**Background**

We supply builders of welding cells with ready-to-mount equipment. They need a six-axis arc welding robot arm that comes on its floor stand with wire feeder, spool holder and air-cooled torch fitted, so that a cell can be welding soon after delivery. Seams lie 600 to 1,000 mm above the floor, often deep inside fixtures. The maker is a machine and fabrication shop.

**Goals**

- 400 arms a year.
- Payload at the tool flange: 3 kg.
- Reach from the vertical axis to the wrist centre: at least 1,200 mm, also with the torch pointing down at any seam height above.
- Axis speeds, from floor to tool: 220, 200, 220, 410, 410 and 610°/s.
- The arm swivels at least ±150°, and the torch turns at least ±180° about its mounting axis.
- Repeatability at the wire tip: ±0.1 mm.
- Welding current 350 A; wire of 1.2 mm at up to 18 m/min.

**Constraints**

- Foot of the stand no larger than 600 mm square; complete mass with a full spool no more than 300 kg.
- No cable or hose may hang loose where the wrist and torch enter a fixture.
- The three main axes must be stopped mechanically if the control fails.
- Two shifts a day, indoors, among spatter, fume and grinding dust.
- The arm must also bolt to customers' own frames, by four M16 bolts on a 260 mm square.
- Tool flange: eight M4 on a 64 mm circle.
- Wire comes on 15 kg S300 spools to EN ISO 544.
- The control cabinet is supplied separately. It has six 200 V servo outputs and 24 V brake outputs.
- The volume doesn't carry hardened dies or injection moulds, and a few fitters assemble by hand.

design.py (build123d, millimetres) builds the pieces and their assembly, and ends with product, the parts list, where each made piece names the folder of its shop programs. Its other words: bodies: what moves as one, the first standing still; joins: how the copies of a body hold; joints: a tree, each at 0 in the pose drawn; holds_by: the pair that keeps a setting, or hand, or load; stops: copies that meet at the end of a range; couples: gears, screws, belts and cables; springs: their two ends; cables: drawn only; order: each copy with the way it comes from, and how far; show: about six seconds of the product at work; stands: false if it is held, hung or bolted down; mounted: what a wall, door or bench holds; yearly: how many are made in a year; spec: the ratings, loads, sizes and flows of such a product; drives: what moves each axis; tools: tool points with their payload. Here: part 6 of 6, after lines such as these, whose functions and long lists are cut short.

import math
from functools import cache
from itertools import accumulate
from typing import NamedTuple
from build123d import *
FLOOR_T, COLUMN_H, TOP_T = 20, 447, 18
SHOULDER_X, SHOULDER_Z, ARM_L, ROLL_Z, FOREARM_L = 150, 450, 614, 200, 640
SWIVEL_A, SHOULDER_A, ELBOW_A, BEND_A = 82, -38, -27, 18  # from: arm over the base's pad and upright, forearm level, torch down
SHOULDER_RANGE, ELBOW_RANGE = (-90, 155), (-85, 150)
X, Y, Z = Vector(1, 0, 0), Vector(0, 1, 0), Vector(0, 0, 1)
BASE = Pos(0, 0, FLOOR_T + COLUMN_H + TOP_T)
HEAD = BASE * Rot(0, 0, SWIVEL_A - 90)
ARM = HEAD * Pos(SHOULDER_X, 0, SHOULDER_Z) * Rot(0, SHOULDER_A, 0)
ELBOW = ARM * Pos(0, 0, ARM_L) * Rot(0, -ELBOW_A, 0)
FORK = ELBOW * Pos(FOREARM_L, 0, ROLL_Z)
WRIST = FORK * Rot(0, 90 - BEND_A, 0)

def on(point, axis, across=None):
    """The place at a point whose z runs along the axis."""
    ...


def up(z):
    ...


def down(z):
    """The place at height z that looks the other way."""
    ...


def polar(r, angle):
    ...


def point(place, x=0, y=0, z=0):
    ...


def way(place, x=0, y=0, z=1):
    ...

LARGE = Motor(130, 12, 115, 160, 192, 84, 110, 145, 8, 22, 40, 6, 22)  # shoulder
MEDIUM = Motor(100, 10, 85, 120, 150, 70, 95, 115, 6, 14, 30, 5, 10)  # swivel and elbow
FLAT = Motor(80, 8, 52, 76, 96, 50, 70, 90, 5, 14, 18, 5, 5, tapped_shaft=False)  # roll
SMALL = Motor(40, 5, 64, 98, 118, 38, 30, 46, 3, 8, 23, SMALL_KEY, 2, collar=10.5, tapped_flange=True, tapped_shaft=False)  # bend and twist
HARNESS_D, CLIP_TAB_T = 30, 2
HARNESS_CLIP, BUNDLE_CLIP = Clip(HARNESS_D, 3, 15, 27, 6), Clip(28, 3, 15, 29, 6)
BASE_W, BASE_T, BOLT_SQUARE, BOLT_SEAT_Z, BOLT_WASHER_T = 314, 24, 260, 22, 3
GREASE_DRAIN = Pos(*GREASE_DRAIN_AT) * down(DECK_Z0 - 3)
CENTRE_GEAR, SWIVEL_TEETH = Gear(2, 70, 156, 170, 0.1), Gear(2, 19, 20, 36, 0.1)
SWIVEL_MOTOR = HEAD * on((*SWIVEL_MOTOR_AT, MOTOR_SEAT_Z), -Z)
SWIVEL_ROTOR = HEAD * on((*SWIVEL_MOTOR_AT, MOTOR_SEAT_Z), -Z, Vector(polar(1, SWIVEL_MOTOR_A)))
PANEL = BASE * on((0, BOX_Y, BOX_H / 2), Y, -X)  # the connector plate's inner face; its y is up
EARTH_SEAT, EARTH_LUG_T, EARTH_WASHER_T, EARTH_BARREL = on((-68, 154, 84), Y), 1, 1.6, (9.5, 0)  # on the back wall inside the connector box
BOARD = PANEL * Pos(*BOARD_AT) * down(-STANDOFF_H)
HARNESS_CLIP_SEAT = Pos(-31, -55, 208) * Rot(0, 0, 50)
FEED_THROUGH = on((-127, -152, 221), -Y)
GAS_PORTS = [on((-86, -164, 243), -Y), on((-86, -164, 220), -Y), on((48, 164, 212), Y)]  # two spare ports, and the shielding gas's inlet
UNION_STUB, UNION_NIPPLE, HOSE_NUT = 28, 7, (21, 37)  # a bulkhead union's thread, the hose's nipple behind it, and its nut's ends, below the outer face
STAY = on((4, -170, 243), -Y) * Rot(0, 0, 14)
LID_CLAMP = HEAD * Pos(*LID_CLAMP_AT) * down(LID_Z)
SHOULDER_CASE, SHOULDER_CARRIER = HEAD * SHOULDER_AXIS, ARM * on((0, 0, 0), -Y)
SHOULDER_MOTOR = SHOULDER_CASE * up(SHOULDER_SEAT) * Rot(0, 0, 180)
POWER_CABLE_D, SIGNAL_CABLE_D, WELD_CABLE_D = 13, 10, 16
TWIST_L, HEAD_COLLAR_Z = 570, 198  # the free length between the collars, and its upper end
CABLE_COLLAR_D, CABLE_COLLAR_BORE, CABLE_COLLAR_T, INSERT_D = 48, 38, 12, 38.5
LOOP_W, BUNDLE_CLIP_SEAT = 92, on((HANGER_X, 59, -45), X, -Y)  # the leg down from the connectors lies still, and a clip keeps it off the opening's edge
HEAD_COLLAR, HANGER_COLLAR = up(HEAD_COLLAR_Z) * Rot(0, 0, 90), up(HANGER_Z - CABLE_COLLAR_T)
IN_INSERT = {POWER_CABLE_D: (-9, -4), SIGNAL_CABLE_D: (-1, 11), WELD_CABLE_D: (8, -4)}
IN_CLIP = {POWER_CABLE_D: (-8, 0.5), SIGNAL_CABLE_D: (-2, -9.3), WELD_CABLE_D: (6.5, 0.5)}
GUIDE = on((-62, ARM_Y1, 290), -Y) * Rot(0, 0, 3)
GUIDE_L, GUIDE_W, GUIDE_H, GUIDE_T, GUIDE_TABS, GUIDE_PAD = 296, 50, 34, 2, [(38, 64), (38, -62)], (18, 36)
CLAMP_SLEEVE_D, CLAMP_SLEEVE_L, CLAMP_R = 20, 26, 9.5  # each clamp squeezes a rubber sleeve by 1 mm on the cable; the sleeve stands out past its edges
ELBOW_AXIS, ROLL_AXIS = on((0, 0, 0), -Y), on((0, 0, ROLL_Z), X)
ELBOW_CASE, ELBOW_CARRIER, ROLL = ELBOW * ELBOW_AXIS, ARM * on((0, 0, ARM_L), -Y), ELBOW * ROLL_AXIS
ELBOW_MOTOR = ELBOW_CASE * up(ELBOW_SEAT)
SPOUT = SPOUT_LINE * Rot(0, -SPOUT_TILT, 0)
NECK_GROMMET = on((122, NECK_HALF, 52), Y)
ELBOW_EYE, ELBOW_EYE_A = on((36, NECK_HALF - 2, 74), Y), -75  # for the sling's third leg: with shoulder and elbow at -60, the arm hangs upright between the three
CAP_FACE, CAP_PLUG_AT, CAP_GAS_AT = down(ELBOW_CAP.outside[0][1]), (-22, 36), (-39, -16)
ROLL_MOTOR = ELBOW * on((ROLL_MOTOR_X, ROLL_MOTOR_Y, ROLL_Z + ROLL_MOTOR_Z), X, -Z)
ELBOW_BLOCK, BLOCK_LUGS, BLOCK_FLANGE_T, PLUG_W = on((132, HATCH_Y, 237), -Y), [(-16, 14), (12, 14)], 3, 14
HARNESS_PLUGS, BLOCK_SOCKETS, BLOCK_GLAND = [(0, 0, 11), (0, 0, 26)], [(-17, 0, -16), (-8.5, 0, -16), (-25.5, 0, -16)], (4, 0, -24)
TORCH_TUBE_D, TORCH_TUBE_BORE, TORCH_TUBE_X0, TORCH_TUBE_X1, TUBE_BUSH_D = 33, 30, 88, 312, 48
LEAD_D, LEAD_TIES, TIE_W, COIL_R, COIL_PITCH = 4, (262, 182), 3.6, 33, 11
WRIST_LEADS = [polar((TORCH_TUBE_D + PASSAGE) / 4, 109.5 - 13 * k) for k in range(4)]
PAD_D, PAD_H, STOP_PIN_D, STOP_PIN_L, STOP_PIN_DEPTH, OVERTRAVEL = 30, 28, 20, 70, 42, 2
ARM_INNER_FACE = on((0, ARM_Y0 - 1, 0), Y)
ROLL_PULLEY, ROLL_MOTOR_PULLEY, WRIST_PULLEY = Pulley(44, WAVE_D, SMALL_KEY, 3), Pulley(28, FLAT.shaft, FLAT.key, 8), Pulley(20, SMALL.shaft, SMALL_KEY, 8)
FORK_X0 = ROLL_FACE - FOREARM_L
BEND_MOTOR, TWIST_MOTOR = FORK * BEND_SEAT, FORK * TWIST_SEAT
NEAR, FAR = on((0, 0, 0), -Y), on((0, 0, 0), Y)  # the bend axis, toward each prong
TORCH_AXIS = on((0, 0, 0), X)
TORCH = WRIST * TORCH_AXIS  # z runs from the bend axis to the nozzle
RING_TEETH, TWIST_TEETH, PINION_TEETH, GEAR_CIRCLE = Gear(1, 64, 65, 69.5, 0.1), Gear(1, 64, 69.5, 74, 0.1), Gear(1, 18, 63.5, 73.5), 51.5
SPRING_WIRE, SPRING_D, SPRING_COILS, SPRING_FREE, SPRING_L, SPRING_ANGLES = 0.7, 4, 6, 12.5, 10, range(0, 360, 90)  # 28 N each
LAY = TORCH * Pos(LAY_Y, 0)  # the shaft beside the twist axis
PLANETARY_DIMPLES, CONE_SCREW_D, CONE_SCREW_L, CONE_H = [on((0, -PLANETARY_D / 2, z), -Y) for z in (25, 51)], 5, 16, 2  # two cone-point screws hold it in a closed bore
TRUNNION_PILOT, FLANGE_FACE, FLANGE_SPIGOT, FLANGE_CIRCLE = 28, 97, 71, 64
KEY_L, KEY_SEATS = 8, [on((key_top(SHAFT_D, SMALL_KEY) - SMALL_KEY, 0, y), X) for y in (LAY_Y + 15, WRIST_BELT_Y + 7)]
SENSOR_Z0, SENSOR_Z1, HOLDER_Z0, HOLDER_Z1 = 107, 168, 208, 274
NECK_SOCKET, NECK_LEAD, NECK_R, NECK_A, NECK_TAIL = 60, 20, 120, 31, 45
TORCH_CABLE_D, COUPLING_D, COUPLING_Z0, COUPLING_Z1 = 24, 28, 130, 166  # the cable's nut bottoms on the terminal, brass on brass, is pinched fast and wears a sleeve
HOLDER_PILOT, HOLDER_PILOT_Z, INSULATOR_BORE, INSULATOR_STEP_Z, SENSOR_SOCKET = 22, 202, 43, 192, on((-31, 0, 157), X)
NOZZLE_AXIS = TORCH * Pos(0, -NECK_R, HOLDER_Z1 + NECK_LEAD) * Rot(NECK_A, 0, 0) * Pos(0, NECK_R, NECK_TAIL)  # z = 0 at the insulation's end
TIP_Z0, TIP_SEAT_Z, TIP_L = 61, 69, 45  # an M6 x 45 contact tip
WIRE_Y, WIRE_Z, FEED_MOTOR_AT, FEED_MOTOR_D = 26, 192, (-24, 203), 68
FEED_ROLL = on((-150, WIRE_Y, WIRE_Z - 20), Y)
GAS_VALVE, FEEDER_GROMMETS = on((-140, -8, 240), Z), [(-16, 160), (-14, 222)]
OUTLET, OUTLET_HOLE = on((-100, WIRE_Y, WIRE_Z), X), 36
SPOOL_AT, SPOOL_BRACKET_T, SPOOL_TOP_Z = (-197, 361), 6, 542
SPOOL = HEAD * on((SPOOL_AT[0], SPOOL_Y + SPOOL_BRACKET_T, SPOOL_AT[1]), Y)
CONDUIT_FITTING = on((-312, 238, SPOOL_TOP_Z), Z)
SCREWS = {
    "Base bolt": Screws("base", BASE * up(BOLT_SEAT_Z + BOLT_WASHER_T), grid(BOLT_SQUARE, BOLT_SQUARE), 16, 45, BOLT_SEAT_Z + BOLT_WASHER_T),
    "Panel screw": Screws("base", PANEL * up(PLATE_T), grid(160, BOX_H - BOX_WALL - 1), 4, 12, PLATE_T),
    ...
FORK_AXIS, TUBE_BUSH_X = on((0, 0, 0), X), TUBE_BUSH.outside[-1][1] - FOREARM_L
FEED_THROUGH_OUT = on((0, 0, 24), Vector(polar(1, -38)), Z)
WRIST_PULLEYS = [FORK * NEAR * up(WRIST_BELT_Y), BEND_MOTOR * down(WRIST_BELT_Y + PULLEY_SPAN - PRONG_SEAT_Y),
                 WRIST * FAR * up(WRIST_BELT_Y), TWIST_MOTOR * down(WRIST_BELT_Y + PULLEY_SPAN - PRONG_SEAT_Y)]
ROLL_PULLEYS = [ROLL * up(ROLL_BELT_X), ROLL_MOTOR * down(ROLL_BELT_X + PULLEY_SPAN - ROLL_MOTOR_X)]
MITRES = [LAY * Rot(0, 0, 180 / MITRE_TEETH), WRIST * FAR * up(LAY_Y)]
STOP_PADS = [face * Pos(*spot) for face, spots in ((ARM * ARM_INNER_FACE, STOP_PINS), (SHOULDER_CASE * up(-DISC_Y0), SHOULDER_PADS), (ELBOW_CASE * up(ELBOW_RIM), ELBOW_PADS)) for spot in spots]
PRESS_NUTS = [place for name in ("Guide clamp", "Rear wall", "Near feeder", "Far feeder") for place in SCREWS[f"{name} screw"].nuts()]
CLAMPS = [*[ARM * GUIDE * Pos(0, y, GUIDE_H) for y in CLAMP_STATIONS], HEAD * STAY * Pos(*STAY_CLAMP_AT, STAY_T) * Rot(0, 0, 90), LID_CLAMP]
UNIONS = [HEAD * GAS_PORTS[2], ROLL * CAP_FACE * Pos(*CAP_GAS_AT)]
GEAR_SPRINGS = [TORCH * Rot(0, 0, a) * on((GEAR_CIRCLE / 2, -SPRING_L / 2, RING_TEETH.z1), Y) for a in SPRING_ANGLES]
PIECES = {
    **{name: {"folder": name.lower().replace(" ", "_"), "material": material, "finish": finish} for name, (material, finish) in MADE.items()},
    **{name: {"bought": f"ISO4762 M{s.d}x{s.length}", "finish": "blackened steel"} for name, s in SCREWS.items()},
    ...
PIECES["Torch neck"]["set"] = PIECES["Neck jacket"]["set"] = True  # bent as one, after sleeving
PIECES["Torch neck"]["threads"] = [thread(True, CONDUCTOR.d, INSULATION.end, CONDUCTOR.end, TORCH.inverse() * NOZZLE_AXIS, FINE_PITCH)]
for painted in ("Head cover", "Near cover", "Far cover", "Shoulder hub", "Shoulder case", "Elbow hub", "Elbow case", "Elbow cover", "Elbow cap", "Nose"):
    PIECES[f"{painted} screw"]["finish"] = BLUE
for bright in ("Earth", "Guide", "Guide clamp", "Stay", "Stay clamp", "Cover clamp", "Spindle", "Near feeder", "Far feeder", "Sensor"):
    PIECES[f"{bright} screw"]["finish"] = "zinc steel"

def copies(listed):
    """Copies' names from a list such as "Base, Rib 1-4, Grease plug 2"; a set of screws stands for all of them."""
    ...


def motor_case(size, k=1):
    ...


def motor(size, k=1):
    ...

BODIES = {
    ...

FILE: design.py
    "head": f"Turning head, Swivel reducer case, Swivel ring, Motor ring, Swivel seal, {motor_case('Medium')}, Centre bearing outer, Swivel stop pin, Swivel buffer, Stop pin 3-4, Stop bush 3-4, "
            "Eye bolt 1-2, Cable collar 2, Collar insert 2, Harness clip, Head plug block, Feed through, Gas fitting 1-2, Bulkhead union 1, Hose nut 1, Clamp sleeve 4-5, "
            f"Head cover, Clamp nut 1-2, Cable stay, Cable clamp 4-5, Grease plug 1-4, Shoulder reducer case, Shoulder ring, Shoulder seal, {motor_case('Large')}, "
            "Spool bracket, Spindle, Spool cover 1-2, Spool brake, Spool disc, Brake nut, Spool knob, Conduit fitting",
    "swivel gear": "Swivel centre gear, Centre bearing inner",
    "swivel rotor": "Medium rotor 1, Swivel pinion, Pinion washer",
    "shoulder rotor": "Large rotor, Shoulder input gear",
    "spool": "Spool hub, Drive pin, Spool",
    "lower arm": "Lower arm, Stop pin 1-2, Stop bush 1-2, Hub ring 1-2, Hub dowel 1-2, Hub washer 1-24, Grease plug 6-7, Guide bush 1-2, Press nut 1-6, "
                 "Shoulder reducer carrier, Elbow reducer carrier, Cable guide, Cable clamp 1-3, Clamp sleeve 1-3",
    "elbow": f"Elbow housing, Elbow reducer case, Elbow ring, Elbow seal, {motor_case('Medium', 2)}, Grease plug 5, Elbow cover, Elbow cap, Cable funnel, Harness gland, Spout liner, Elbow grommet, "
             "Bulkhead union 2, Hose nut 2, Eye bolt 3, Elbow plug block, Roll dowel, Roll washer 1-8, "
             f"Feeder plug, Stop pin 5-6, Stop bush 5-6, Roll reducer case, Roll belt, Roll motor bracket, {motor_case('Flat')}, Feeder bracket, Feeder insulator, Feeder bush 1-4, "
             "Feeder washer 1-4, Feeder chassis, Feeder rear wall, Press nut 7-12, Feeder cover 1-2, Feeder grommet 1-2, Motor grommet, "
             "Wire drive, Roll plate, Torch connector, Connector shell, Outlet boot, Gas valve, Gas union",
    "elbow rotor": "Medium rotor 2, Elbow input gear",
    "feed roll": "Feed roll",
    "roll input": "Roll wave generator, Roll pulley, Short set screw 3",
    "roll rotor": "Flat rotor, Roll motor pulley, Long set screw 5",
    "forearm": f"Fork, Roll flexspline, Roll tube, Torch tube, Lead tie 1-2, Tube bush, Near fork cover, Far fork cover, Wrist motor plate 1-2, {motor_case('Small', '1-2')}, Bend belt, Twist belt, "
               "Bend reducer case, Trunnion bearing outer",
    "bend input": "Bend wave generator, Wrist pulley 1, Long set screw 1",
    "bend rotor": "Small rotor 1, Wrist pulley 2, Long set screw 2",
    "twist rotor": "Small rotor 2, Wrist pulley 4, Long set screw 4",
    "wrist": "Wrist body, Wrist liner, Bend flexspline, Trunnion, Trunnion bearing inner, Shaft bearing outer 1-2, Planetary case, Twist bearing outer, Wrist nose, Flange seal, "
             "Nose pin, Planetary screw 1-2, Bore seal, Mitre cap, Pinion bearing outer, Grease plug 8-9",
    "bevel shaft": "Bevel shaft, Shaft key 1-2, Mitre gear 2, Short set screw 2, Shaft bearing inner 1-2, Wrist pulley 3, Long set screw 3",
    "twist input": "Planetary input, Mitre gear 1, Short set screw 1",
    "twist pinion": "Planetary output, Twist pinion, Pinion end washer, Pinion bearing inner",
    "flange": "Twist gear, Gear ring, Gear spring 1-4, Ring clip, Twist bearing inner, Tool flange, Flange pin 1-3, Torch adapter, Shock sensor, Torch insulator, Cable coupling, Neck holder, Neck pin, Torch neck, "
              "Neck terminal, Terminal seat, Terminal nut, Coupling sleeve, Port ring 2, Neck insulation, Neck jacket, Tip holder, Neck sleeve, Nozzle seat, Diffuser, Contact tip, Nozzle",
}

JOINS = [  # the pedestal is MAG welded; the seals are drawn at the size of their seats
    ("Column, Rib 1-4", "Floor plate", "weld"), ("Column, Rib 1-4", "Pedestal top", "weld"), ("Rib 1-4", "Column", "weld"),
    ("Swivel seal, Shoulder seal", "Turning head", "press"), ("Elbow seal", "Elbow housing", "press"), ("Flange seal", "Wrist nose", "press"),
    ("Bore seal, Mitre cap", "Wrist body", "press"), ("Centre bearing outer, Swivel stop pin, Stop pin 3-4", "Turning head", "press"), ("Stop pin 5-6", "Elbow housing", "press"),
    ("Trunnion bearing inner, Shaft bearing outer 1-2", "Trunnion", "press"), ("Pinion bearing inner", "Twist pinion", "press"),
    ("Trunnion bearing outer", "Fork", "glue"),  # it slides to its place, and retaining compound sets it there without end load
    ("Twist pinion", "Planetary output", "glue"),  # it slides on by hand, and retaining compound fills the play of shaft and key
    ("Ring clip", "Twist gear", "snap"), ("Nose pin", "Wrist body", "press"), ("Roll dowel", "Elbow housing", "press"), ("Swivel buffer", "Swivel stop pin", "press"),
    *[(f"Collar insert {k}", f"Cable collar {k}", "clamp") for k in (1, 2)],
    ("Lead tie 1-2", "Torch tube", "tie"), ("Coupling sleeve", "Cable coupling", "press"), ("Outlet boot", "Torch connector", "press"),
    ("Flange pin", "Tool flange", "press"), ("Flange pin 2-3", "Twist gear", "press"), ("Neck pin", "Neck holder", "press"), ("Stop pin 1-2, Hub dowel 1-2", "Lower arm", "press"),
    ("Base dowel 1-2", "Pedestal top", "press"), ("Drive pin", "Spool hub", "press"), *[(f"Stop bush {k}", f"Stop pin {k}", "press") for k in range(1, len(STOP_PADS) + 1)],
    ("Spout liner", "Elbow cover", "press"), ("Cable funnel", "Elbow cap", "press"), ("Torch tube", "Tube bush", "press"), ("Tube bush", "Fork", "press"),
    ("Gas union", "Feeder grommet 2", "press"), ("Feeder grommet 2", "Feeder chassis", "press"),  # the union spreads its grommet in the wall
    ("Neck terminal", "Torch neck", "solder"), ("Neck holder", "Neck jacket", "solder"),  # silver brazed with a flame before the insulation goes in
    ("Press nut 1-6", "Cable guide", "press"), ("Press nut 7-9, Press nut 11", "Feeder rear wall", "press"), ("Press nut 10, Press nut 12", "Feeder chassis", "press"),  # clinched
]


def hinge(name, carrier, moves, place, limits=None, angle=0):
    joint = {"name": name, "type": "hinge", "on": carrier, "moves": moves, "at": point(place), "axis": way(place)}
    return {**joint, "range": [limit - angle for limit in limits]} if limits else joint


def shaft(name, carrier, place):
    return hinge(name, carrier, name, place)


def geared(follows, drive, ratio, between, **more):
    return {"follows": follows, "drive": drive, "ratio": ratio, "between": copies(between), **more}


def belted(follows, drive, between, band):
    return {"follows": follows, "drive": drive, "between": copies(between), "belt": f"{band}-1"}


def stop(joint, at, between):
    return {"joint": joint, "at": at, "between": copies(between)}


def driven(joint, size, k, rated, peak, speed):
    return {"joint": joint, "by": copies(f"{size} stator {k}, {size} rotor {k}"), "rated": rated, "peak": peak, "speed": speed, "brake": True}


# ---------------------------------------------------------------- cables

FRAMES = {"base": BASE, "head": HEAD, "lower arm": ARM, "elbow": ELBOW, "forearm": FORK, "wrist": WRIST, "flange": WRIST}


def via(body, *stations, place=Pos()):
    """Points of a cable on a body, each (x, y, z) and its direction there."""
    return [[body, point(FRAMES[body] * place, *at), way(FRAMES[body] * place, *heading)] for at, heading in stations]


def into(body, place, plug):
    """A lead's end at a motor's socket."""
    return [[body, point(place, *plug), way(place, -1, 0, 0)]]


def cable(d, finish, *runs):
    return {"d": d, "finish": finish, "through": [station for run in runs for station in run]}


def in_clamp(body, place, sense=1):
    """The welding cable's straight run through a clamp's sleeve."""
    return [[body, point(place, 0, end * sense * CLAMP_SLEEVE_L / 2, CLAMP_R), way(place, 0, sense, 0)] for end in (-1, 1)]


def through_swivel(d, kind, entry, *onward):
    """A cable from the connector plate: down the hanger, round into its collar, up the axis to the head's collar, and onward."""
    (x, y), (u, v), turn_rate = IN_INSERT[d], IN_CLIP[d], math.radians(SWIVEL_A) / TWIST_L
    _, clip_y, clip_z = point(BUNDLE_CLIP_SEAT, *BUNDLE_CLIP.centre)
    twisted = -y * turn_rate, x * turn_rate, 1
    leg = via("base", *[((u, clip_y + v, clip_z + z), -Z) for z in (20, -BUNDLE_CLIP.width / 2)])
    loop = via("base", ((x, LOOP_W - y, 0), -Z), ((x, LOOP_W / 2, y - LOOP_W / 2), -Y), ((x, y, 0), Z), ((x, y, CABLE_COLLAR_T), twisted), place=HANGER_COLLAR)
    top = via("head", ((x, y, 0), twisted), ((x, y, CABLE_COLLAR_T), Z), place=HEAD_COLLAR)
    return {**cable(d, RUBBER, entry, leg, loop, top, *onward), "name": f"torsion-rated robot {kind} cable, PUR sheath, +-360 deg/m"}


def from_harness(angle, r=8, depth=26):
    """A lead's start in the harness's end, and its way out of the spout."""
    return via("elbow", ((*polar(r, angle), 4), -Z), ((*polar(r, angle), -depth), -Z), place=SPOUT)


def to_forearm(k):
    """A wrist lead: out of the bundle's sleeve, and under its ties along the torch tube."""
    (side, top), tie = WRIST_LEADS[k], LEAD_TIES[1] - FOREARM_L
    return via("forearm", ((tie - 9, 0.7 * side, top + 1), X), ((tie + 2, side, top), X), ((-370, side, top), X), ((-356, side, top + 14), Z))


def roll_coil():
    """The wrist's bundle: from the plug block's gland, twice round the torch tube, to the tie on top of it."""
    start = point(ELBOW_BLOCK, *BLOCK_GLAND)[0]
    turns = [((*polar(COIL_R, 90 - a), start + COIL_PITCH * (a - 180) / 360), (*polar(1, -a), 0.05)) for a in range(90, 631, 45)]
    inward = [((*polar(27, 135), LEAD_TIES[1] - 27), (1, 0.5, 0.7)), ((0, TORCH_TUBE_D / 2 + 5, LEAD_TIES[1] - 5), (0.4, 0, 1))]
    return (via("elbow", (BLOCK_GLAND, -Z), place=ELBOW_BLOCK) + via("elbow", ((0, COIL_R + 3, start - 5), (1, -0.2, 0)), *turns, place=ROLL_AXIS)
            + via("forearm", *inward, place=FORK.inverse() * ROLL))


RUBBER, SLEEVE, HOSE = "black rubber", "#a0978a fabric", "#3b7fe0 plastic"
CABLES = [
    # base to head: motor power and brakes; encoders and signals; welding current. They are greased where they pass the swivel's tube
    through_swivel(POWER_CABLE_D, "servo power", via("base", ((-56, 219, 39), -Y), ((-34, 146, 33), (0.5, -1, -0.15))),
                   via("head", ((-37, -5, 251), (-1, 0.12, 0)), ((-130, 11, 230), -X))),
    through_swivel(SIGNAL_CABLE_D, "encoder", via("base", ((-26, 219, 96), -Y), ((-21, 184, 71), (0.15, -0.35, -1)), ((-14, 149, 46), (0.15, -1, 0))),
                   via("head", ((-42, 9, 242), (-1, 0.33, 0)), ((-130, 29, 230), -X))),
    through_swivel(WELD_CABLE_D, "welding", via("base", ((36, 219, 37), -Y), ((23, 146, 33), (-0.3, -1, -0.1))),
                   via("head", ((-48, 20, 258.5), (-1, 0.23, -0.1)), ((-88, 27, 252.5), -X)),
                   in_clamp("head", CLAMPS[4]), via("head", ((-127, -128, 221), -Y))),
    # protective earth, from connector 1's earth contact to its lug inside the box, with a loop that lets the plate come off
    cable(4, "#7fb520 plastic", via("base", ((-70, 219, 39), -Y), ((-85, 194, 63), Z), ((-89, 191, 106), Z), ((-69, 204, 125), (1, 0.5, -0.1)), ((-50, 208, 96), (0, -0.4, -1))),
          via("base", ((*EARTH_BARREL, 14), -Z), place=EARTH_SEAT)),
    # old grease, from under the swivel's reducer to the connector plate
    cable(6, "white plastic", via("base", ((0, 0, 15), Z), place=GREASE_DRAIN), via("base", ((22, 66, 16), (1, 1, 0)), ((68, 150, 26), Y), ((72, 220, 27), Y))),
    # battery to board, board to the encoder connector
    *[cable(1.6, f"{colour} plastic", via("base", ((83, 216, z), -Y), ((72, 205, z), -X), ((61, 218, z), Y))) for colour, z in (("red", 100), ("black", 102))],
    cable(4, RUBBER, via("base", ((15, 217, 101), -Y), ((-4, 196, 108), -X), ((-24, 219, 116), Y))),
    # head's plug block, round the swivel motor, to that and the shoulder motor
    cable(8, RUBBER, via("head", ((-130, 47, 212), X), ((-84, 95, 222), Y), ((-36, 144, 232), X), ((40, 140, 252), (1, -0.2, 0.5)), ((78, 112, 280), (0, -1, 0.6))),
          into("head", SWIVEL_MOTOR, MEDIUM.power_plug)),
    cable(6, RUBBER, via("head", ((-130, 65, 212), X), ((-94, 102, 220), Y), ((-40, 146, 224), X), ((44, 142, 240), (1, -0.2, 0.6)), ((70, 114, 302), (-0.1, -0.7, 1))),
          into("head", SWIVEL_MOTOR, MEDIUM.signal_plug)),
    cable(10, RUBBER, via("head", ((-130, 47, 230), X), ((-84, 95, 234), Y), ((-40, 144, 243), (1, 0, 0.3)), ((-4, 144, 288), Z), ((4, 134, 390), (0, -0.1, 1))),
          into("head", SHOULDER_MOTOR, LARGE.power_plug)),
    cable(6, RUBBER, via("head", ((-130, 65, 230), X), ((-94, 102, 240), Y), ((-50, 144, 252), (1, 0.1, 0.4)), ((-18, 146, 296), Z), ((16, 166, 400), (0.5, 0.1, 1))),
          into("head", SHOULDER_MOTOR, LARGE.signal_plug)),
    # the sleeved harness, head to elbow: its leads end there in four plugs, each of which passes the gland
    cable(HARNESS_D, SLEEVE, via("head", ((-130, -17, 221), (1, -0.3, 0))), via("head", (HARNESS_CLIP.centre, -Y), place=HARNESS_CLIP_SEAT),
          via("head", ((76, -166, 256), (1, -0.35, 0.2)), ((166, -180, 296), (1, 0, 1)), ((194, -180, 366), Z)),
          via("lower arm", ((8, -176, 24), (-0.45, 0, 1))), via("lower arm", ((0, -GUIDE_L / 2, 16), Y), ((0, GUIDE_L / 2, 16), Y), place=GUIDE),
          via("lower arm", ((-91, -172, 520), Z), ((-30, -174, 628), (1, 0, 0.62))), via("elbow", ((0, 0, 22), -Z), ((0, 0, 4), -Z), place=SPOUT)),
    # the welding cable, head to feeder
    cable(WELD_CABLE_D, "#3a3836 rubber", via("head", ((0, 0, 24), Z), place=FEED_THROUGH * FEED_THROUGH_OUT), via("head", ((-56, -180, 197), (1, 0, 0.25))),
          in_clamp("head", CLAMPS[3], -1), via("head", ((70, -198, 234), (1, -0.3, 0)), ((130, -206, 228), X), ((190, -208, 300), Z)),
          via("lower arm", ((-22, -204, -20), (-0.1, 0, 1))), *[in_clamp("lower arm", place) for place in CLAMPS[:3]],
          via("lower arm", ((-34, -194, 572), (0.6, 0, 1))), via("elbow", ((-2, -198, 30), (0.2, 0.15, 1)), ((6, -134, 136), (0, 1, 0.9)), ((-16, -56, 186), (-0.5, 1, 0.3)), ((-40, 0, WIRE_Z), Y))),
    # the harness's power and signal tails, to the elbow's plug block
    cable(8, RUBBER, from_harness(0, 0, 14), via("elbow", ((97, -109, 142), (0.3, -0.2, 1)), ((100, -113, 190), Z)), via("elbow", (HARNESS_PLUGS[1], X), place=ELBOW_BLOCK)),
    cable(7, RUBBER, from_harness(290, 8, 12), via("elbow", ((90, -99, 135), (0.5, 0.3, 1)), ((87, -90, 172), (-0.2, 0.2, 1)), ((88, -88, 197), Z)), via("elbow", (HARNESS_PLUGS[0], X), place=ELBOW_BLOCK)),
    # the elbow motor's two leads are pieces of their own: their small plugs go in through the grommet, to the block
    cable(7, RUBBER, via("elbow", (BLOCK_SOCKETS[1], -Z), place=ELBOW_BLOCK),
          via("elbow", ((114, -34, 206), -Z), ((111, -24, 140), (0, 0.3, -1)), ((116, 4, 74), (0.2, 0.6, -1)), ((122, 40, 56), Y), ((112, 90, 22), (-0.4, 0.6, -1))),
          into("elbow", ELBOW_MOTOR, MEDIUM.power_plug)),
    cable(6, RUBBER, via("elbow", (BLOCK_SOCKETS[0], -Z), place=ELBOW_BLOCK),
          via("elbow", ((106, -32, 206), -Z), ((103, -22, 140), (0, 0.3, -1)), ((108, 2, 68), (0.2, 0.6, -1)), ((122, 40, 48), Y), ((130, 92, 12), (0, 0.7, -1)), ((100, 126, -22), (-1, 0.4, 0.1))),
          into("elbow", ELBOW_MOTOR, MEDIUM.signal_plug)),
    # from the harness to the roll motor
    cable(5, RUBBER, from_harness(128), via("elbow", ((108, -98, 124), (1, 0.7, 0))), into("elbow", ROLL_MOTOR, FLAT.power_plug)),
    cable(4, RUBBER, from_harness(168), into("elbow", ROLL_MOTOR, FLAT.signal_plug)),
    # to the twist and bend motors: four leads in one braided sleeve, then side by side
    cable(10, SLEEVE, roll_coil()),
    *[cable(LEAD_D, RUBBER, to_forearm(k), via("forearm", *onward), into("forearm", place, plug))
      for k, (onward, place, plug) in enumerate((
          ([], TWIST_MOTOR, SMALL.power_plug), ([((-358, -22, 52), (0, -1, 0.3))], TWIST_MOTOR, SMALL.signal_plug),
          ([((-332, 10, 84), X), ((-240, 14, 83), X), ((-222, 14, 70), -Z)], BEND_MOTOR, SMALL.power_plug),
          ([((-332, 20, 84), X), ((-240, 41, 83), X), ((-222, 41, 70), -Z)], BEND_MOTOR, SMALL.signal_plug)))],
    # the shock sensor's two cores run inside the torch cable's sheath; these are their tails, in the feeder and in the sensor
    cable(3, RUBBER, via("elbow", ((-115, -4, 172), X), ((-72, WIRE_Y - 10, WIRE_Z - 10), X))),
    cable(3, RUBBER, via("flange", ((-12, 0, COUPLING_Z0 - 20), (-0.6, 0, 1)), ((-18, 0, COUPLING_Z0 - 6), Z), ((-19, 0, 145), (-0.1, 0, 1)), place=TORCH_AXIS), via("flange", ((0, 0, 0), -Z), place=TORCH_AXIS * SENSOR_SOCKET)),
    # to the wire drive, the shock sensor and the gas valve
    cable(6, RUBBER, via("elbow", (BLOCK_SOCKETS[2], -Z), place=ELBOW_BLOCK), via("elbow", ((100, -33, 209), (-0.1, 0.1, -1)), ((72, -24, 165), (-1, 0.1, -0.1)), ((52, -22, 164), -X))),
    cable(7, RUBBER, via("elbow", ((-2, -22, 164), -X), ((-58, -16, 160), -X), ((-115, -16, 160), -X))),
    cable(6, HOSE, from_harness(212), via("elbow", ((100, -68, 152), (0.3, 1, 0.4)), ((106, -47, 172), (0.2, 0.4, 1)), ((104, -43, 198), (-0.5, 0.2, 1))),
          via("elbow", ((*CAP_GAS_AT, -HOSE_NUT[1]), Z), place=ROLL_AXIS * CAP_FACE)),
    cable(6, RUBBER, via("elbow", ((22, -39, 216), -X), ((-20, *FEEDER_GROMMETS[1]), -X))),
    cable(6, HOSE, via("elbow", ((-66, *FEEDER_GROMMETS[1]), -X), ((-116, -8, 248), -X))),
    cable(3, RUBBER, via("elbow", ((-185, -8, 240), Z), ((-180, -8, 264), (1, 0, 1.5)), ((-155, -8, 274), X))),
    # gas, from the valve to the torch connector
    cable(6, HOSE, via("elbow", ((0, 24, 8), Y), place=GAS_VALVE), via("elbow", ((-112, 42, 248), X)), via("elbow", ((0, 16, 20), -Y), place=OUTLET)),
    # the wire: from the spool through the covers' window to the conduit, and between the feeder's rolls; its liner in the torch
    cable(1.2, "copper", via("head", ((SPOOL_AT[0] - 138, 238, SPOOL_AT[1] + 18), (0.13, 0, 1))), via("head", ((0, 0, -12), Z), place=CONDUIT_FITTING)),
    cable(1.2, "copper", via("elbow", ((-276, WIRE_Y, WIRE_Z), X), ((-112, WIRE_Y, WIRE_Z), X))),
    cable(4, "steel", via("flange", ((COUPLING_Z0, 0, 0), X), ((HOLDER_Z1 + NECK_LEAD, 0, 0), X)), via("flange", ((0, 0, -NECK_TAIL), Z), ((0, 0, TIP_Z0), Z), place=WRIST.inverse() * NOZZLE_AXIS)),

    # the torch cable: current, gas, wire liner and the sensor's cores; its slack for the bend's range bows between the prongs
    {**cable(TORCH_CABLE_D, RUBBER, via("elbow", ((-4, WIRE_Y, WIRE_Z), X), ((TORCH_TUBE_X0, 0, ROLL_Z), X)),
          via("forearm", ((FORK_X0, 0, 0), X), ((TUBE_BUSH_X, 0, 0), X), ((-256, 0, -6), X), ((-184, 0, 18), (1, 0, 0.6)), ((-100, 0, 48), X)),
          via("wrist", ((56, 0, 4), (1, 0, 0.05))), via("flange", ((COUPLING_Z0, 0, 0), X))), "name": "torsion-rated robot torch cable, air-cooled, 350 A, +-360 deg/m"},
    # the wire conduit, spool to feeder: 1.8 m, for ends that come 1.45 m apart; the slack loops out behind the arm
    cable(11, "#5cc94e plastic", via("head", ((0, 0, 74), Z), place=CONDUIT_FITTING), via("head", ((-328, 262, 702), (-0.3, 0.5, 1))),
          via("elbow", ((-247, 470, -42), (-0.85, 1, 0.9)), ((-474, 640, 135), (-1, 0.25, 0.7)), ((-640, 610, 242), (-0.8, -0.9, 0.55)), ((-686, 340, 280), (0.2, -1, 0)),
              ((-493, 90, 226), (1, -0.65, -0.28)), ((-276, WIRE_Y, WIRE_Z), X))),
    # shielding gas: the supply hose from the floor, and on to the head's plug block
    cable(10, HOSE, via("head", ((0, 0, 18), Z), place=GAS_PORTS[2]), via("head", ((4, 228, 194), (-1, 0.2, -0.25)), ((-100, 232, 172), (-1, 0, -0.25)), ((-258, 215, 111), (-1, 0, -0.9))),
          via("base", ((-296, 250, -60), -Z), ((-240, 270, -225), (0.7, 0.2, -1)), ((-40, 400, -478), (0.3, 1, 0)))),
    cable(6, HOSE, via("head", ((0, 0, -HOSE_NUT[1]), -Z), place=GAS_PORTS[2]), via("head", ((46, 62, 210), -Y), ((10, 28, 204), -X), ((-70, 29, 206), -X), ((-130, 29, 214), -X))),
]


# ---------------------------------------------------------------- order of assembly

def put(listed, place=None, travel=60, **more):
    """Copies, or a group named with @, that come down the place's z."""
    step = {"put": [listed] if listed.startswith("@") else copies(listed), **more}
    return {**step, "from": way(place), "travel": travel} if place else step


def fasten(name):
    return put(name, SCREWS[name].face, SCREWS[name].length + 2)


def group(name, *made_of):
    return {"group": name, "steps": list(made_of)}


def clinched(sheet, *nuts):
    return group(sheet.lower(), put(sheet), *[put(f"Press nut {k}", PRESS_NUTS[k - 1], 5) for k in nuts])


BACK = down(0)
ORDER = [
    put("Floor plate"), put("Column", BASE), put("Rib 1-4", BASE, COLUMN_H + 10), put("Pedestal top", BASE), put("Anchor 1-4", BASE), put("Base dowel 1-2", BASE, 20),
    group("swivel reducer", put("Swivel reducer case, Swivel reducer carrier, Swivel centre gear"), put("Swivel ring", HEAD, 30), put("Tube ring", BASE * BACK, 10),
          put("Swivel tube", BASE * BACK, 130)),
    group("base", put("Base"), put("Drain fitting", BASE * BACK, 15), put("Port ring", BASE, 10)),
    group("head collar", put("Cable collar 2"), put("Collar insert 2", HEAD, 15), fasten("Head pinch screw")),
    group("hanger", put("Cable hanger"), put("Cable collar 1", BASE * BACK, 15), fasten("Hanger collar screw"), put("Collar insert 1", BASE * BACK, 15), fasten("Hanger pinch screw")),
    group("swivel", put("Turning head"), put("Swivel stop pin", HEAD * BACK, 95), put("Swivel buffer", HEAD * BACK, 30), put("Centre bearing inner, Centre bearing outer", HEAD * BACK),
          put("@swivel reducer", HEAD * BACK), fasten("Swivel case screw"),
          put("Swivel seal", HEAD, 20), put("@base", BASE * BACK, 130), fasten("Swivel carrier screw"),
          put("@head collar", HEAD, 200), fasten("Head collar screw"), put("@hanger", BASE * BACK), fasten("Hanger screw"),  # with the three cables drawn up the tube
          put("Bundle clip", BASE * BUNDLE_CLIP_SEAT, 30), fasten("Clip screw with thread lock")),
    put("@swivel", BASE, 460), *[put(f"Base {part} {k}", path=[[0, 0, 50], [x, 0, 0]]) for k, (x, _) in enumerate(SCREWS["Base bolt"].spots, 1) for part in ("washer", "bolt")],
    group("panel", put("Connector plate"), put("Base connector, Signal connector", PANEL), fasten("Connector screw"), put("Welding socket, Socket shell", PANEL),
          put("Socket ring", PANEL * BACK, 25), put("Socket nut", PANEL * BACK, 25), put("Drain fitting 2", PANEL * BACK, 15), put("Drain cap", PANEL, 15),
          put("Standoff 1-4", BOARD, 10), put("Backup board", BOARD), fasten("Board screw"), put("Battery, Battery holder", BOARD), fasten("Battery screw")),
    put("Earth lug", PANEL, 90), put("Earth washer", PANEL, 90), fasten("Earth screw"), put("@panel", PANEL), fasten("Panel screw"),
    put("Grease plug 1-2", HEAD, 15), put("Head plug block", HEAD, 80), fasten("Head block screw"), put("Eye bolt 1-2", HEAD, 25),
    put("Harness clip", HEAD, 30), fasten("Harness clip screw"), put("Bulkhead union 1", UNIONS[0]),
    put("Hose nut 1", path=[point(BASE.inverse() * HEAD, *move) for move in ((0, -50, 0), (-60, 0, 0), (0, 0, 380))]),
    group("swivel motor", put(motor("Medium")), put("Swivel pinion", SWIVEL_ROTOR), put("Pinion washer", SWIVEL_ROTOR), fasten("Pinion screw")),
    put("Motor ring", HEAD, 10), put("@swivel motor", HEAD, 220), fasten("Swivel motor screw"),
    put("Feed through, Gas fitting 1-2", HEAD * FEED_THROUGH), put("Cable stay", HEAD * STAY), fasten("Stay screw"),
    group("head cover", put("Head cover"), put("Clamp sleeve 5", LID_CLAMP), put("Cable clamp 5", LID_CLAMP), fasten("Cover clamp screw"), put("Clamp nut 1-2", LID_CLAMP, 25)),
    put("@head cover", HEAD, 120), fasten("Head cover screw"), put("Shoulder seal", SHOULDER_CASE),
    group("shoulder reducer", put("Shoulder reducer case, Shoulder reducer carrier"), put("Shoulder ring", SHOULDER_CASE * BACK, 20)),
    put("@shoulder reducer", SHOULDER_CASE), fasten("Shoulder case screw"), put("Grease plug 3-4", SHOULDER_CASE * BACK, 40),
    group("shoulder motor", put(motor("Large")), put("Shoulder input gear", SHOULDER_MOTOR), fasten("Shoulder gear screw")),
    put("@shoulder motor", SHOULDER_MOTOR * BACK, 130), fasten("Shoulder motor screw"),
    put("Stop pin 3-4", SHOULDER_CASE), put("Stop bush 3-4", SHOULDER_CASE),
    group("lower arm", put("Lower arm"), *[put(f"{part} 1-2", ARM * ARM_INNER_FACE) for part in ("Stop pin", "Stop bush", "Hub dowel", "Hub ring")], put("Grease plug 6-7", SHOULDER_CARRIER, 15)),
    put("@lower arm", SHOULDER_CARRIER), put("Hub washer 1-15", SHOULDER_CARRIER, 15), fasten("Shoulder hub screw"),
    group("elbow reducer", put("Elbow reducer case, Elbow reducer carrier"), put("Elbow ring", ELBOW_CASE * BACK, 20)),
    group("elbow motor", put(motor("Medium", 2)), put("Elbow input gear", ELBOW_MOTOR), fasten("Elbow gear screw")),
    group("elbow", put("Elbow housing"), put("Elbow seal", ELBOW_CASE), put("@elbow reducer", ELBOW_CASE), fasten("Elbow case screw"),
          put("@elbow motor", ELBOW_MOTOR * BACK, 130), fasten("Elbow motor screw"), put("Grease plug 5", ELBOW, 15), put("Elbow grommet", ELBOW * NECK_GROMMET, 20),
          put("Eye bolt 3", ELBOW * ELBOW_EYE, 25), put("Roll dowel", ROLL, 15), put("Stop pin 5-6", ELBOW_CASE), put("Stop bush 5-6", ELBOW_CASE)),
    put("@elbow", ELBOW_CASE * BACK), put("Hub washer 16-24", ELBOW_CARRIER, 35), fasten("Elbow hub screw"),
    group("twist pinion", put("Twist pinion"), put("Pinion bearing inner, Pinion bearing outer", LAY * BACK, 15)),
    group("planetary", put("Planetary case, Planetary input, Planetary output"), put("@twist pinion", LAY, 25), put("Pinion end washer", LAY, 10), fasten("Pinion end screw"),
          put("Mitre gear 1", LAY * BACK, 20), put("Short set screw 1", MITRES[0] * on((0, 0, 0), X), 10)),
    group("twist gear", put("Twist gear"), put("Twist bearing inner, Twist bearing outer", TORCH, 20), put("Flange pin 2-3", TORCH, 15),
          put("Gear spring 1-4", TORCH * BACK, 20), put("Gear ring", TORCH * BACK, 20), put("Ring clip", TORCH * BACK, 10)),  # the setting pin stays in until the gear is in mesh
    group("nose", put("Wrist nose"), put("Flange seal", TORCH, 20)),
    group("wrist", put("Wrist body"), put("Mitre cap", FORK * NEAR, 10), put("@planetary", LAY, 90), put("Planetary screw 1-2", LAY * PLANETARY_DIMPLES[0], 35), put("Wrist liner", TORCH), put("Bore seal", TORCH),
          put("Nose pin", TORCH, 15), put("@twist gear", TORCH), put("@nose", TORCH), fasten("Nose screw"),
          put("Tool flange", TORCH), fasten("Flange screw"), put("Flange pin", TORCH, 15), put("Grease plug 8", FORK * FAR, 15), put("Grease plug 9", FORK * NEAR, 15)),
    group("bevel shaft", put("Bevel shaft"), put("Shaft bearing inner 1, Shaft bearing outer 1", FORK * NEAR, 20), put("Shaft key 1", WRIST * FAR * KEY_SEATS[0], 10),
          put("Mitre gear 2", FORK * NEAR, 20), put("Short set screw 2", MITRES[1] * on((0, 0, 0), X), 10)),
    group("trunnion", put("Trunnion"), put("Trunnion bearing inner, Trunnion bearing outer", FORK * NEAR, 20), put("@bevel shaft", FORK * NEAR),
          put("Shaft bearing inner 2, Shaft bearing outer 2", FORK * FAR, 25), put("Shaft key 2", WRIST * FAR * KEY_SEATS[1], 10)),
    *[group(f"{name.lower()} motor", put(motor("Small", k)), put(f"Wrist motor plate {k}", place), fasten(f"{name} motor screw"), put(f"Wrist pulley {2 * k}", place),
            put(f"Long set screw {2 * k}", WRIST_PULLEYS[2 * k - 1] * WRIST_PULLEY.screw, 20)) for k, name, place in ((1, "Bend", BEND_MOTOR), (2, "Twist", TWIST_MOTOR))],
    group("torch tube", put("Torch tube"), put("Lead tie 1", ROLL, 55), put("Tube bush", ROLL, 20)),  # with the wrist's leads laid along it
    group("forearm", put("Fork"), put("@torch tube", ROLL * BACK, 80), put("Roll tube", ROLL * BACK, 170),
          put("Roll reducer case, Roll flexspline, Roll wave generator", ROLL * BACK, 170), fasten("Fork screw"),
          put("Roll pulley", ROLL * BACK, 125), put("Short set screw 3", ROLL_PULLEYS[0] * ROLL_PULLEY.screw, 12), put("Lead tie 2", ROLL * BACK, 100),
          put("@wrist", FORK * FORK_AXIS, 150), put("Bend reducer case, Bend flexspline, Bend wave generator", FORK * NEAR), fasten("Bend case screw"), fasten("Bend hub screw"),
          put("@trunnion", FORK * FAR), fasten("Trunnion screw"),
          *[step for k in (1, 3) for step in (put(f"Wrist pulley {k}", WRIST_PULLEYS[k - 1]), put(f"Long set screw {k}", WRIST_PULLEYS[k - 1] * WRIST_PULLEY.screw, 20))],
          put("@bend motor", BEND_MOTOR, 140), put("Bend belt", in_place="wound"), fasten("Bend plate screw"),  # each belt is endless, and slipped over its pulleys
          put("@twist motor", TWIST_MOTOR, 140), put("Twist belt", in_place="wound"), fasten("Twist plate screw"),
          put("Near fork cover", FORK * NEAR), fasten("Near cover screw"), put("Far fork cover", FORK * FAR), fasten("Far cover screw")),
    put("@forearm", ROLL, 170), put("Roll washer 1-8", ROLL * BACK, 150), fasten("Roll case screw"),
    group("roll motor", put(motor("Flat")), put("Roll motor bracket", ROLL_MOTOR), fasten("Roll motor screw"), put("Roll motor pulley", ROLL_MOTOR),
          put("Long set screw 5", ROLL_PULLEYS[1] * ROLL_MOTOR_PULLEY.screw, 25)),
    put("@roll motor", ELBOW_CASE), put("Roll belt", in_place="wound"), fasten("Roll bracket screw"),  # with the belt drawn taut
    put("Elbow plug block", ELBOW_CASE), fasten("Elbow block screw"),  # with the wrist's bundle wound through the open hatch, and the plugs at its back in place
    group("elbow cap", put("Elbow cap"), put("Cable funnel", ROLL, 40), put("Feeder plug, Bulkhead union 2", ROLL * BACK, 40), put("Hose nut 2", ROLL, 16)),  # with their lead and hose
    put("@elbow cap", ROLL * BACK), fasten("Elbow cap screw"),
    group("elbow cover", put("Elbow cover"), put("Spout liner", ELBOW * SPOUT, 45), put("Harness gland", ELBOW * SPOUT, 20)),
    put("@elbow cover", ELBOW_CASE), fasten("Elbow cover screw"),  # last, when the harness is plugged in
    clinched("Cable guide", *range(1, 7)), put("Guide bush 1-2", ARM * GUIDE), put("@cable guide", ARM * GUIDE), fasten("Guide screw"),
    put("Clamp sleeve 1-4", ARM * GUIDE), put("Cable clamp 1-4", ARM * GUIDE), fasten("Guide clamp screw"), fasten("Stay clamp screw"),
    put("Feeder bracket", ROLL * BACK), fasten("Feeder bracket screw"), clinched("Feeder chassis", 10, 12),
    group("feeder", put("@feeder chassis"), put("Feeder grommet 1-2", ROLL, 15), put("Feeder insulator", ELBOW, 20),
          put("Wire drive, Roll plate, Feed roll", ELBOW, 200), put("Gas valve", ELBOW), put("Torch connector, Connector shell", ROLL), put("Outlet boot", ROLL, 30), put("Gas union", ROLL, 15)),
    put("@feeder", ELBOW, 200), put("Feeder bush 1-4", ELBOW * BACK, 15), put("Feeder washer 1-4", ELBOW * BACK, 5), fasten("Feeder screw"),
    clinched("Feeder rear wall", 7, 8, 9, 11), put("@feeder rear wall", ROLL * BACK, 140), fasten("Rear wall screw"), put("Motor grommet", ROLL * BACK, 110),
    put("Feeder cover 1", ELBOW_CASE, 100), fasten("Near feeder screw"), put("Feeder cover 2", ELBOW_CASE * BACK, 100), fasten("Far feeder screw"),
    put("Spool bracket", SPOOL), fasten("Spool bracket screw"), put("Conduit fitting", HEAD, 20), put("Spool cover 1", SPOOL, 120), put("Spindle", SPOOL, 100), fasten("Spindle screw"),
    group("spool hub", put("Spool hub"), put("Drive pin", SPOOL, 15)), put("@spool hub", SPOOL, 135), put("Spool", SPOOL, 130), put("Spool brake", SPOOL, 25), put("Spool disc", SPOOL, 20),
    put("Brake nut", SPOOL, 15), put("Spool cover 2", SPOOL, 80), put("Spool knob", SPOOL, 25),
    group("conductor", put("Torch neck"), put("Neck terminal", TORCH * BACK, 20)),
    group("jacket", put("Neck jacket"), put("Neck holder", TORCH * BACK, 30), put("Neck pin", TORCH * BACK, 10)),
    group("neck", put("@conductor"), put("Neck insulation", along="Torch neck-1"), put("@jacket", along="Neck insulation-1")),  # while they are straight; then the neck is bent as one
    group("torch", put("@neck"), put("Tip holder", NOZZLE_AXIS, 20), put("Contact tip", NOZZLE_AXIS, 15), put("Neck sleeve, Nozzle seat", NOZZLE_AXIS, 130), put("Diffuser", NOZZLE_AXIS),
          put("Nozzle", NOZZLE_AXIS, 80), put("Torch insulator", TORCH * BACK, 70), put("Terminal seat", TORCH * BACK, 45), fasten("Holder screw"), put("Terminal nut", TORCH * BACK, 25),
          put("Port ring 2", TORCH * BACK, 10), put("Cable coupling", TORCH * BACK, 30), fasten("Coupling screw"), put("Coupling sleeve", TORCH * BACK)),
    put("Torch adapter", TORCH), fasten("Adapter screw"), put("Shock sensor", TORCH), fasten("Sensor screw"), put("@torch", TORCH), fasten("Insulator screw"),
]


# ---------------------------------------------------------------- show

def welding_pose(x, y, z, roll=0, twist=0):
    out, high, reach = math.hypot(x, y) - SHOULDER_X, z - SHOULDER_Z, math.hypot(FOREARM_L, ROLL_Z)
    chord = math.hypot(out, high)
    lean = math.atan2(out, high) - math.acos((ARM_L ** 2 + chord ** 2 - reach ** 2) / (2 * ARM_L * chord))
    rise = math.degrees(math.atan2(high - ARM_L * math.cos(lean), out - ARM_L * math.sin(lean)) - math.atan2(ROLL_Z, FOREARM_L))
    pose = {"swivel": math.degrees(math.atan2(y, x)) + 90 - SWIVEL_A, "shoulder": math.degrees(lean) - SHOULDER_A, "elbow": rise + math.degrees(lean) - ELBOW_A,
            "roll": roll, "bend": ELBOW_A - SHOULDER_A - rise, "twist": twist}
    return {joint: round(value, 1) for joint, value in pose.items()}


SHOW = [
    {"move": welding_pose(-300, -740, 850, 35, -110), "seconds": 1.5},
    {"move": welding_pose(-300, -740, 620, 0, -110), "seconds": 0.6},
    *[{"move": {**welding_pose(-300 + 150 * k, -740 - 110 * k, 620, 0, -110 + 9 * k), "feed roll": 360 * k, "spool": 50 * k}, "seconds": 0.6, "steady": True} for k in range(1, 5)],
    {"move": {**welding_pose(600, -500, 1050, -80, 110), "bend": 70}, "seconds": 1.2},
    {"move": dict.fromkeys(("swivel", "shoulder", "elbow", "roll", "bend", "twist"), 0), "seconds": 1.2},
]

product = {
    "name": "Six-axis arc welding robot",
    "yearly": 400,
    "pieces": PIECES,
    "bodies": {body: copies(", ".join([listed, *(name for name, s in SCREWS.items() if s.body == body)])) for body, listed in BODIES.items()},
    "joins": [[one, *copies(other), kind] for listed, other, kind in JOINS for one in copies(listed)],
    "joints": [
        hinge("swivel", "base", "head", BASE * up(120), (-170, 170), SWIVEL_A),
        hinge("shoulder", "head", "lower arm", SHOULDER_CASE * down(70), SHOULDER_RANGE, SHOULDER_A),
        hinge("elbow", "lower arm", "elbow", ELBOW_CASE * up(52), ELBOW_RANGE, ELBOW_A),
        hinge("roll", "elbow", "forearm", ROLL * up(225), (-150, 150)),
        hinge("bend", "forearm", "wrist", FORK * NEAR, (-45, 180), BEND_A),
        hinge("twist", "wrist", "flange", TORCH * up(78), (-200, 200)),
        shaft("swivel gear", "head", HEAD * up(130)), shaft("swivel rotor", "head", SWIVEL_MOTOR * BACK),
        shaft("shoulder rotor", "head", SHOULDER_MOTOR * BACK), shaft("elbow rotor", "elbow", ELBOW_MOTOR),
        shaft("roll input", "elbow", ROLL * up(205)), shaft("roll rotor", "elbow", ROLL_MOTOR),
        shaft("bend input", "forearm", FORK * NEAR * up(73)), shaft("bend rotor", "forearm", BEND_MOTOR),
        shaft("twist pinion", "wrist", LAY * up(56)), shaft("twist input", "wrist", LAY * up(26)),
        shaft("bevel shaft", "wrist", FORK * FAR * up(69)), shaft("twist rotor", "forearm", TWIST_MOTOR),
        shaft("feed roll", "elbow", ELBOW * FEED_ROLL), {**shaft("spool", "head", SPOOL * up(64)), "holds_by": copies("Spool brake, Spool")},
    ],
    "stops": [
        stop("shoulder", SHOULDER_RANGE[0] - OVERTRAVEL - SHOULDER_A, "Stop bush 1, Stop bush 3"), stop("shoulder", SHOULDER_RANGE[1] + OVERTRAVEL - SHOULDER_A, "Stop bush 1, Stop bush 4"),
        stop("elbow", ELBOW_RANGE[0] - OVERTRAVEL - ELBOW_A, "Stop bush 2, Stop bush 5"), stop("elbow", ELBOW_RANGE[1] + OVERTRAVEL - ELBOW_A, "Stop bush 2, Stop bush 6"),
        *[stop("swivel", end - SWIVEL_A, "Swivel buffer, Base") for end in (-171, 171)],
    ],
    "couples": [
        geared("swivel gear", "swivel", -32.54, "Swivel centre gear, Swivel reducer carrier", unit=True),
        geared("swivel rotor", "swivel gear", -CENTRE_GEAR.teeth / SWIVEL_TEETH.teeth, "Swivel pinion, Swivel centre gear"),
        geared("shoulder rotor", "shoulder", 129, "Shoulder input gear, Shoulder reducer carrier", unit=True),
        geared("elbow rotor", "elbow", -126, "Elbow input gear, Elbow reducer carrier", unit=True),
        geared("roll input", "roll", -50, "Roll wave generator, Roll flexspline", unit=True),
        belted("roll rotor", "roll input", "Roll motor pulley, Roll pulley", "Roll belt"),
        geared("bend input", "bend", -80, "Bend wave generator, Bend flexspline", unit=True),
        belted("bend rotor", "bend input", "Wrist pulley 2, Wrist pulley 1", "Bend belt"),
        geared("twist pinion", "twist", -TWIST_TEETH.teeth / PINION_TEETH.teeth, "Twist pinion, Twist gear"),
        geared("twist input", "twist pinion", 15, "Planetary input, Planetary output", unit=True),
        geared("bevel shaft", "twist input", -1, "Mitre gear 2, Mitre gear 1"),
        belted("twist rotor", "bevel shaft", "Wrist pulley 4, Wrist pulley 3", "Twist belt"),
    ],
    "springs": [{"copy": f"Gear spring-{k}", "from": ["flange", point(place)], "to": ["flange", point(place, z=SPRING_L)]} for k, place in enumerate(GEAR_SPRINGS, 1)],
    "drives": [
        driven("swivel", "Medium", 1, 280, 830, 220), driven("shoulder", "Large", 1, 780, 1960, 200), driven("elbow", "Medium", 2, 245, 610, 220),
        driven("roll", "Flat", 1, 17, 50, 410), driven("bend", "Small", 1, 17, 43, 410), {**driven("twist", "Small", 2, 9, 20, 610), "with": "bend"},
        {"joint": "feed roll", "by": copies("Wire drive, Feed roll"), "rated": 2.85, "peak": 5.7, "speed": 900},  # 18.5 m of wire a minute
    ],
    "tools": [{"on": "Tool flange-1", "at": point(TORCH, z=FLANGE_FACE), "payload_kg": 3}],
    # Supply rails, all from the cabinets beside the robot:
    #   200 V three-phase from six amplifiers, at base connector 1: swivel and elbow 5 A (15 A peak, two poles a phase), shoulder 15 A (35 A, four poles), roll 2.5 A (8 A), bend and twist 1 A (3 A).
    #   24 V 3 A from the brake outputs, at connector 1, in each motor's power lead. The stop buttons on cabinet and pendant cut both rails.
    #   5 V 1 A and serial data for the six encoders, at connector 2; the battery gives them 3.6 V through the backup board while the cabinet is off.
    #   24 V 5 A from the welder for wire drive and gas valve, and the shock sensor's 24 V stop input, at connector 2; they go on by the feeder's plug, the sensor's in the torch cable.
    #   Welding current, 350 A at 36 V, from the welding socket through the feed-through, the torch connector and the torch cable; it returns by the work's clamp.
    #   Protective earth comes by connector 1 to the lug in the base's box, on by the bare, bolted mounting faces to the pedestal, and by each motor's power lead to its link.
    #   The cabinets hold the breaker and the fuses.
    # Three torsion-rated cables (servo power, encoder, welding) take the swivel's travel between the two cable collars.
    # The head's plug block feeds the swivel and shoulder motors; the sleeved harness runs from there to the roll motor and the elbow's plug block, which feeds all the rest.
    # Connector 1 has pins and connector 2 sockets, and their keys differ, so the cabinet's leads can't be swapped.
    "cables": CABLES,
    "order": ORDER,
    "show": SHOW,
    "stands": False,
    "mounted": copies("Floor plate, Anchor 1-4"),
    "spec": {"grams": 260000,  # the bare arm's 130 kg, and an estimated 99 kg of pedestal and 31 kg of feeder, torch and full spool
             "mates": [["Base-1", f"holes {BOLT_SQUARE}"], ["Tool flange-1", f"PCD {FLANGE_CIRCLE}"]],
             "flows": [{"of": "argon", "bar": 0.5, "in": point(TORCH, z=COUPLING_Z0 + 4), "out": point(NOZZLE_AXIS, 5.5, 0, 105)}]},
}
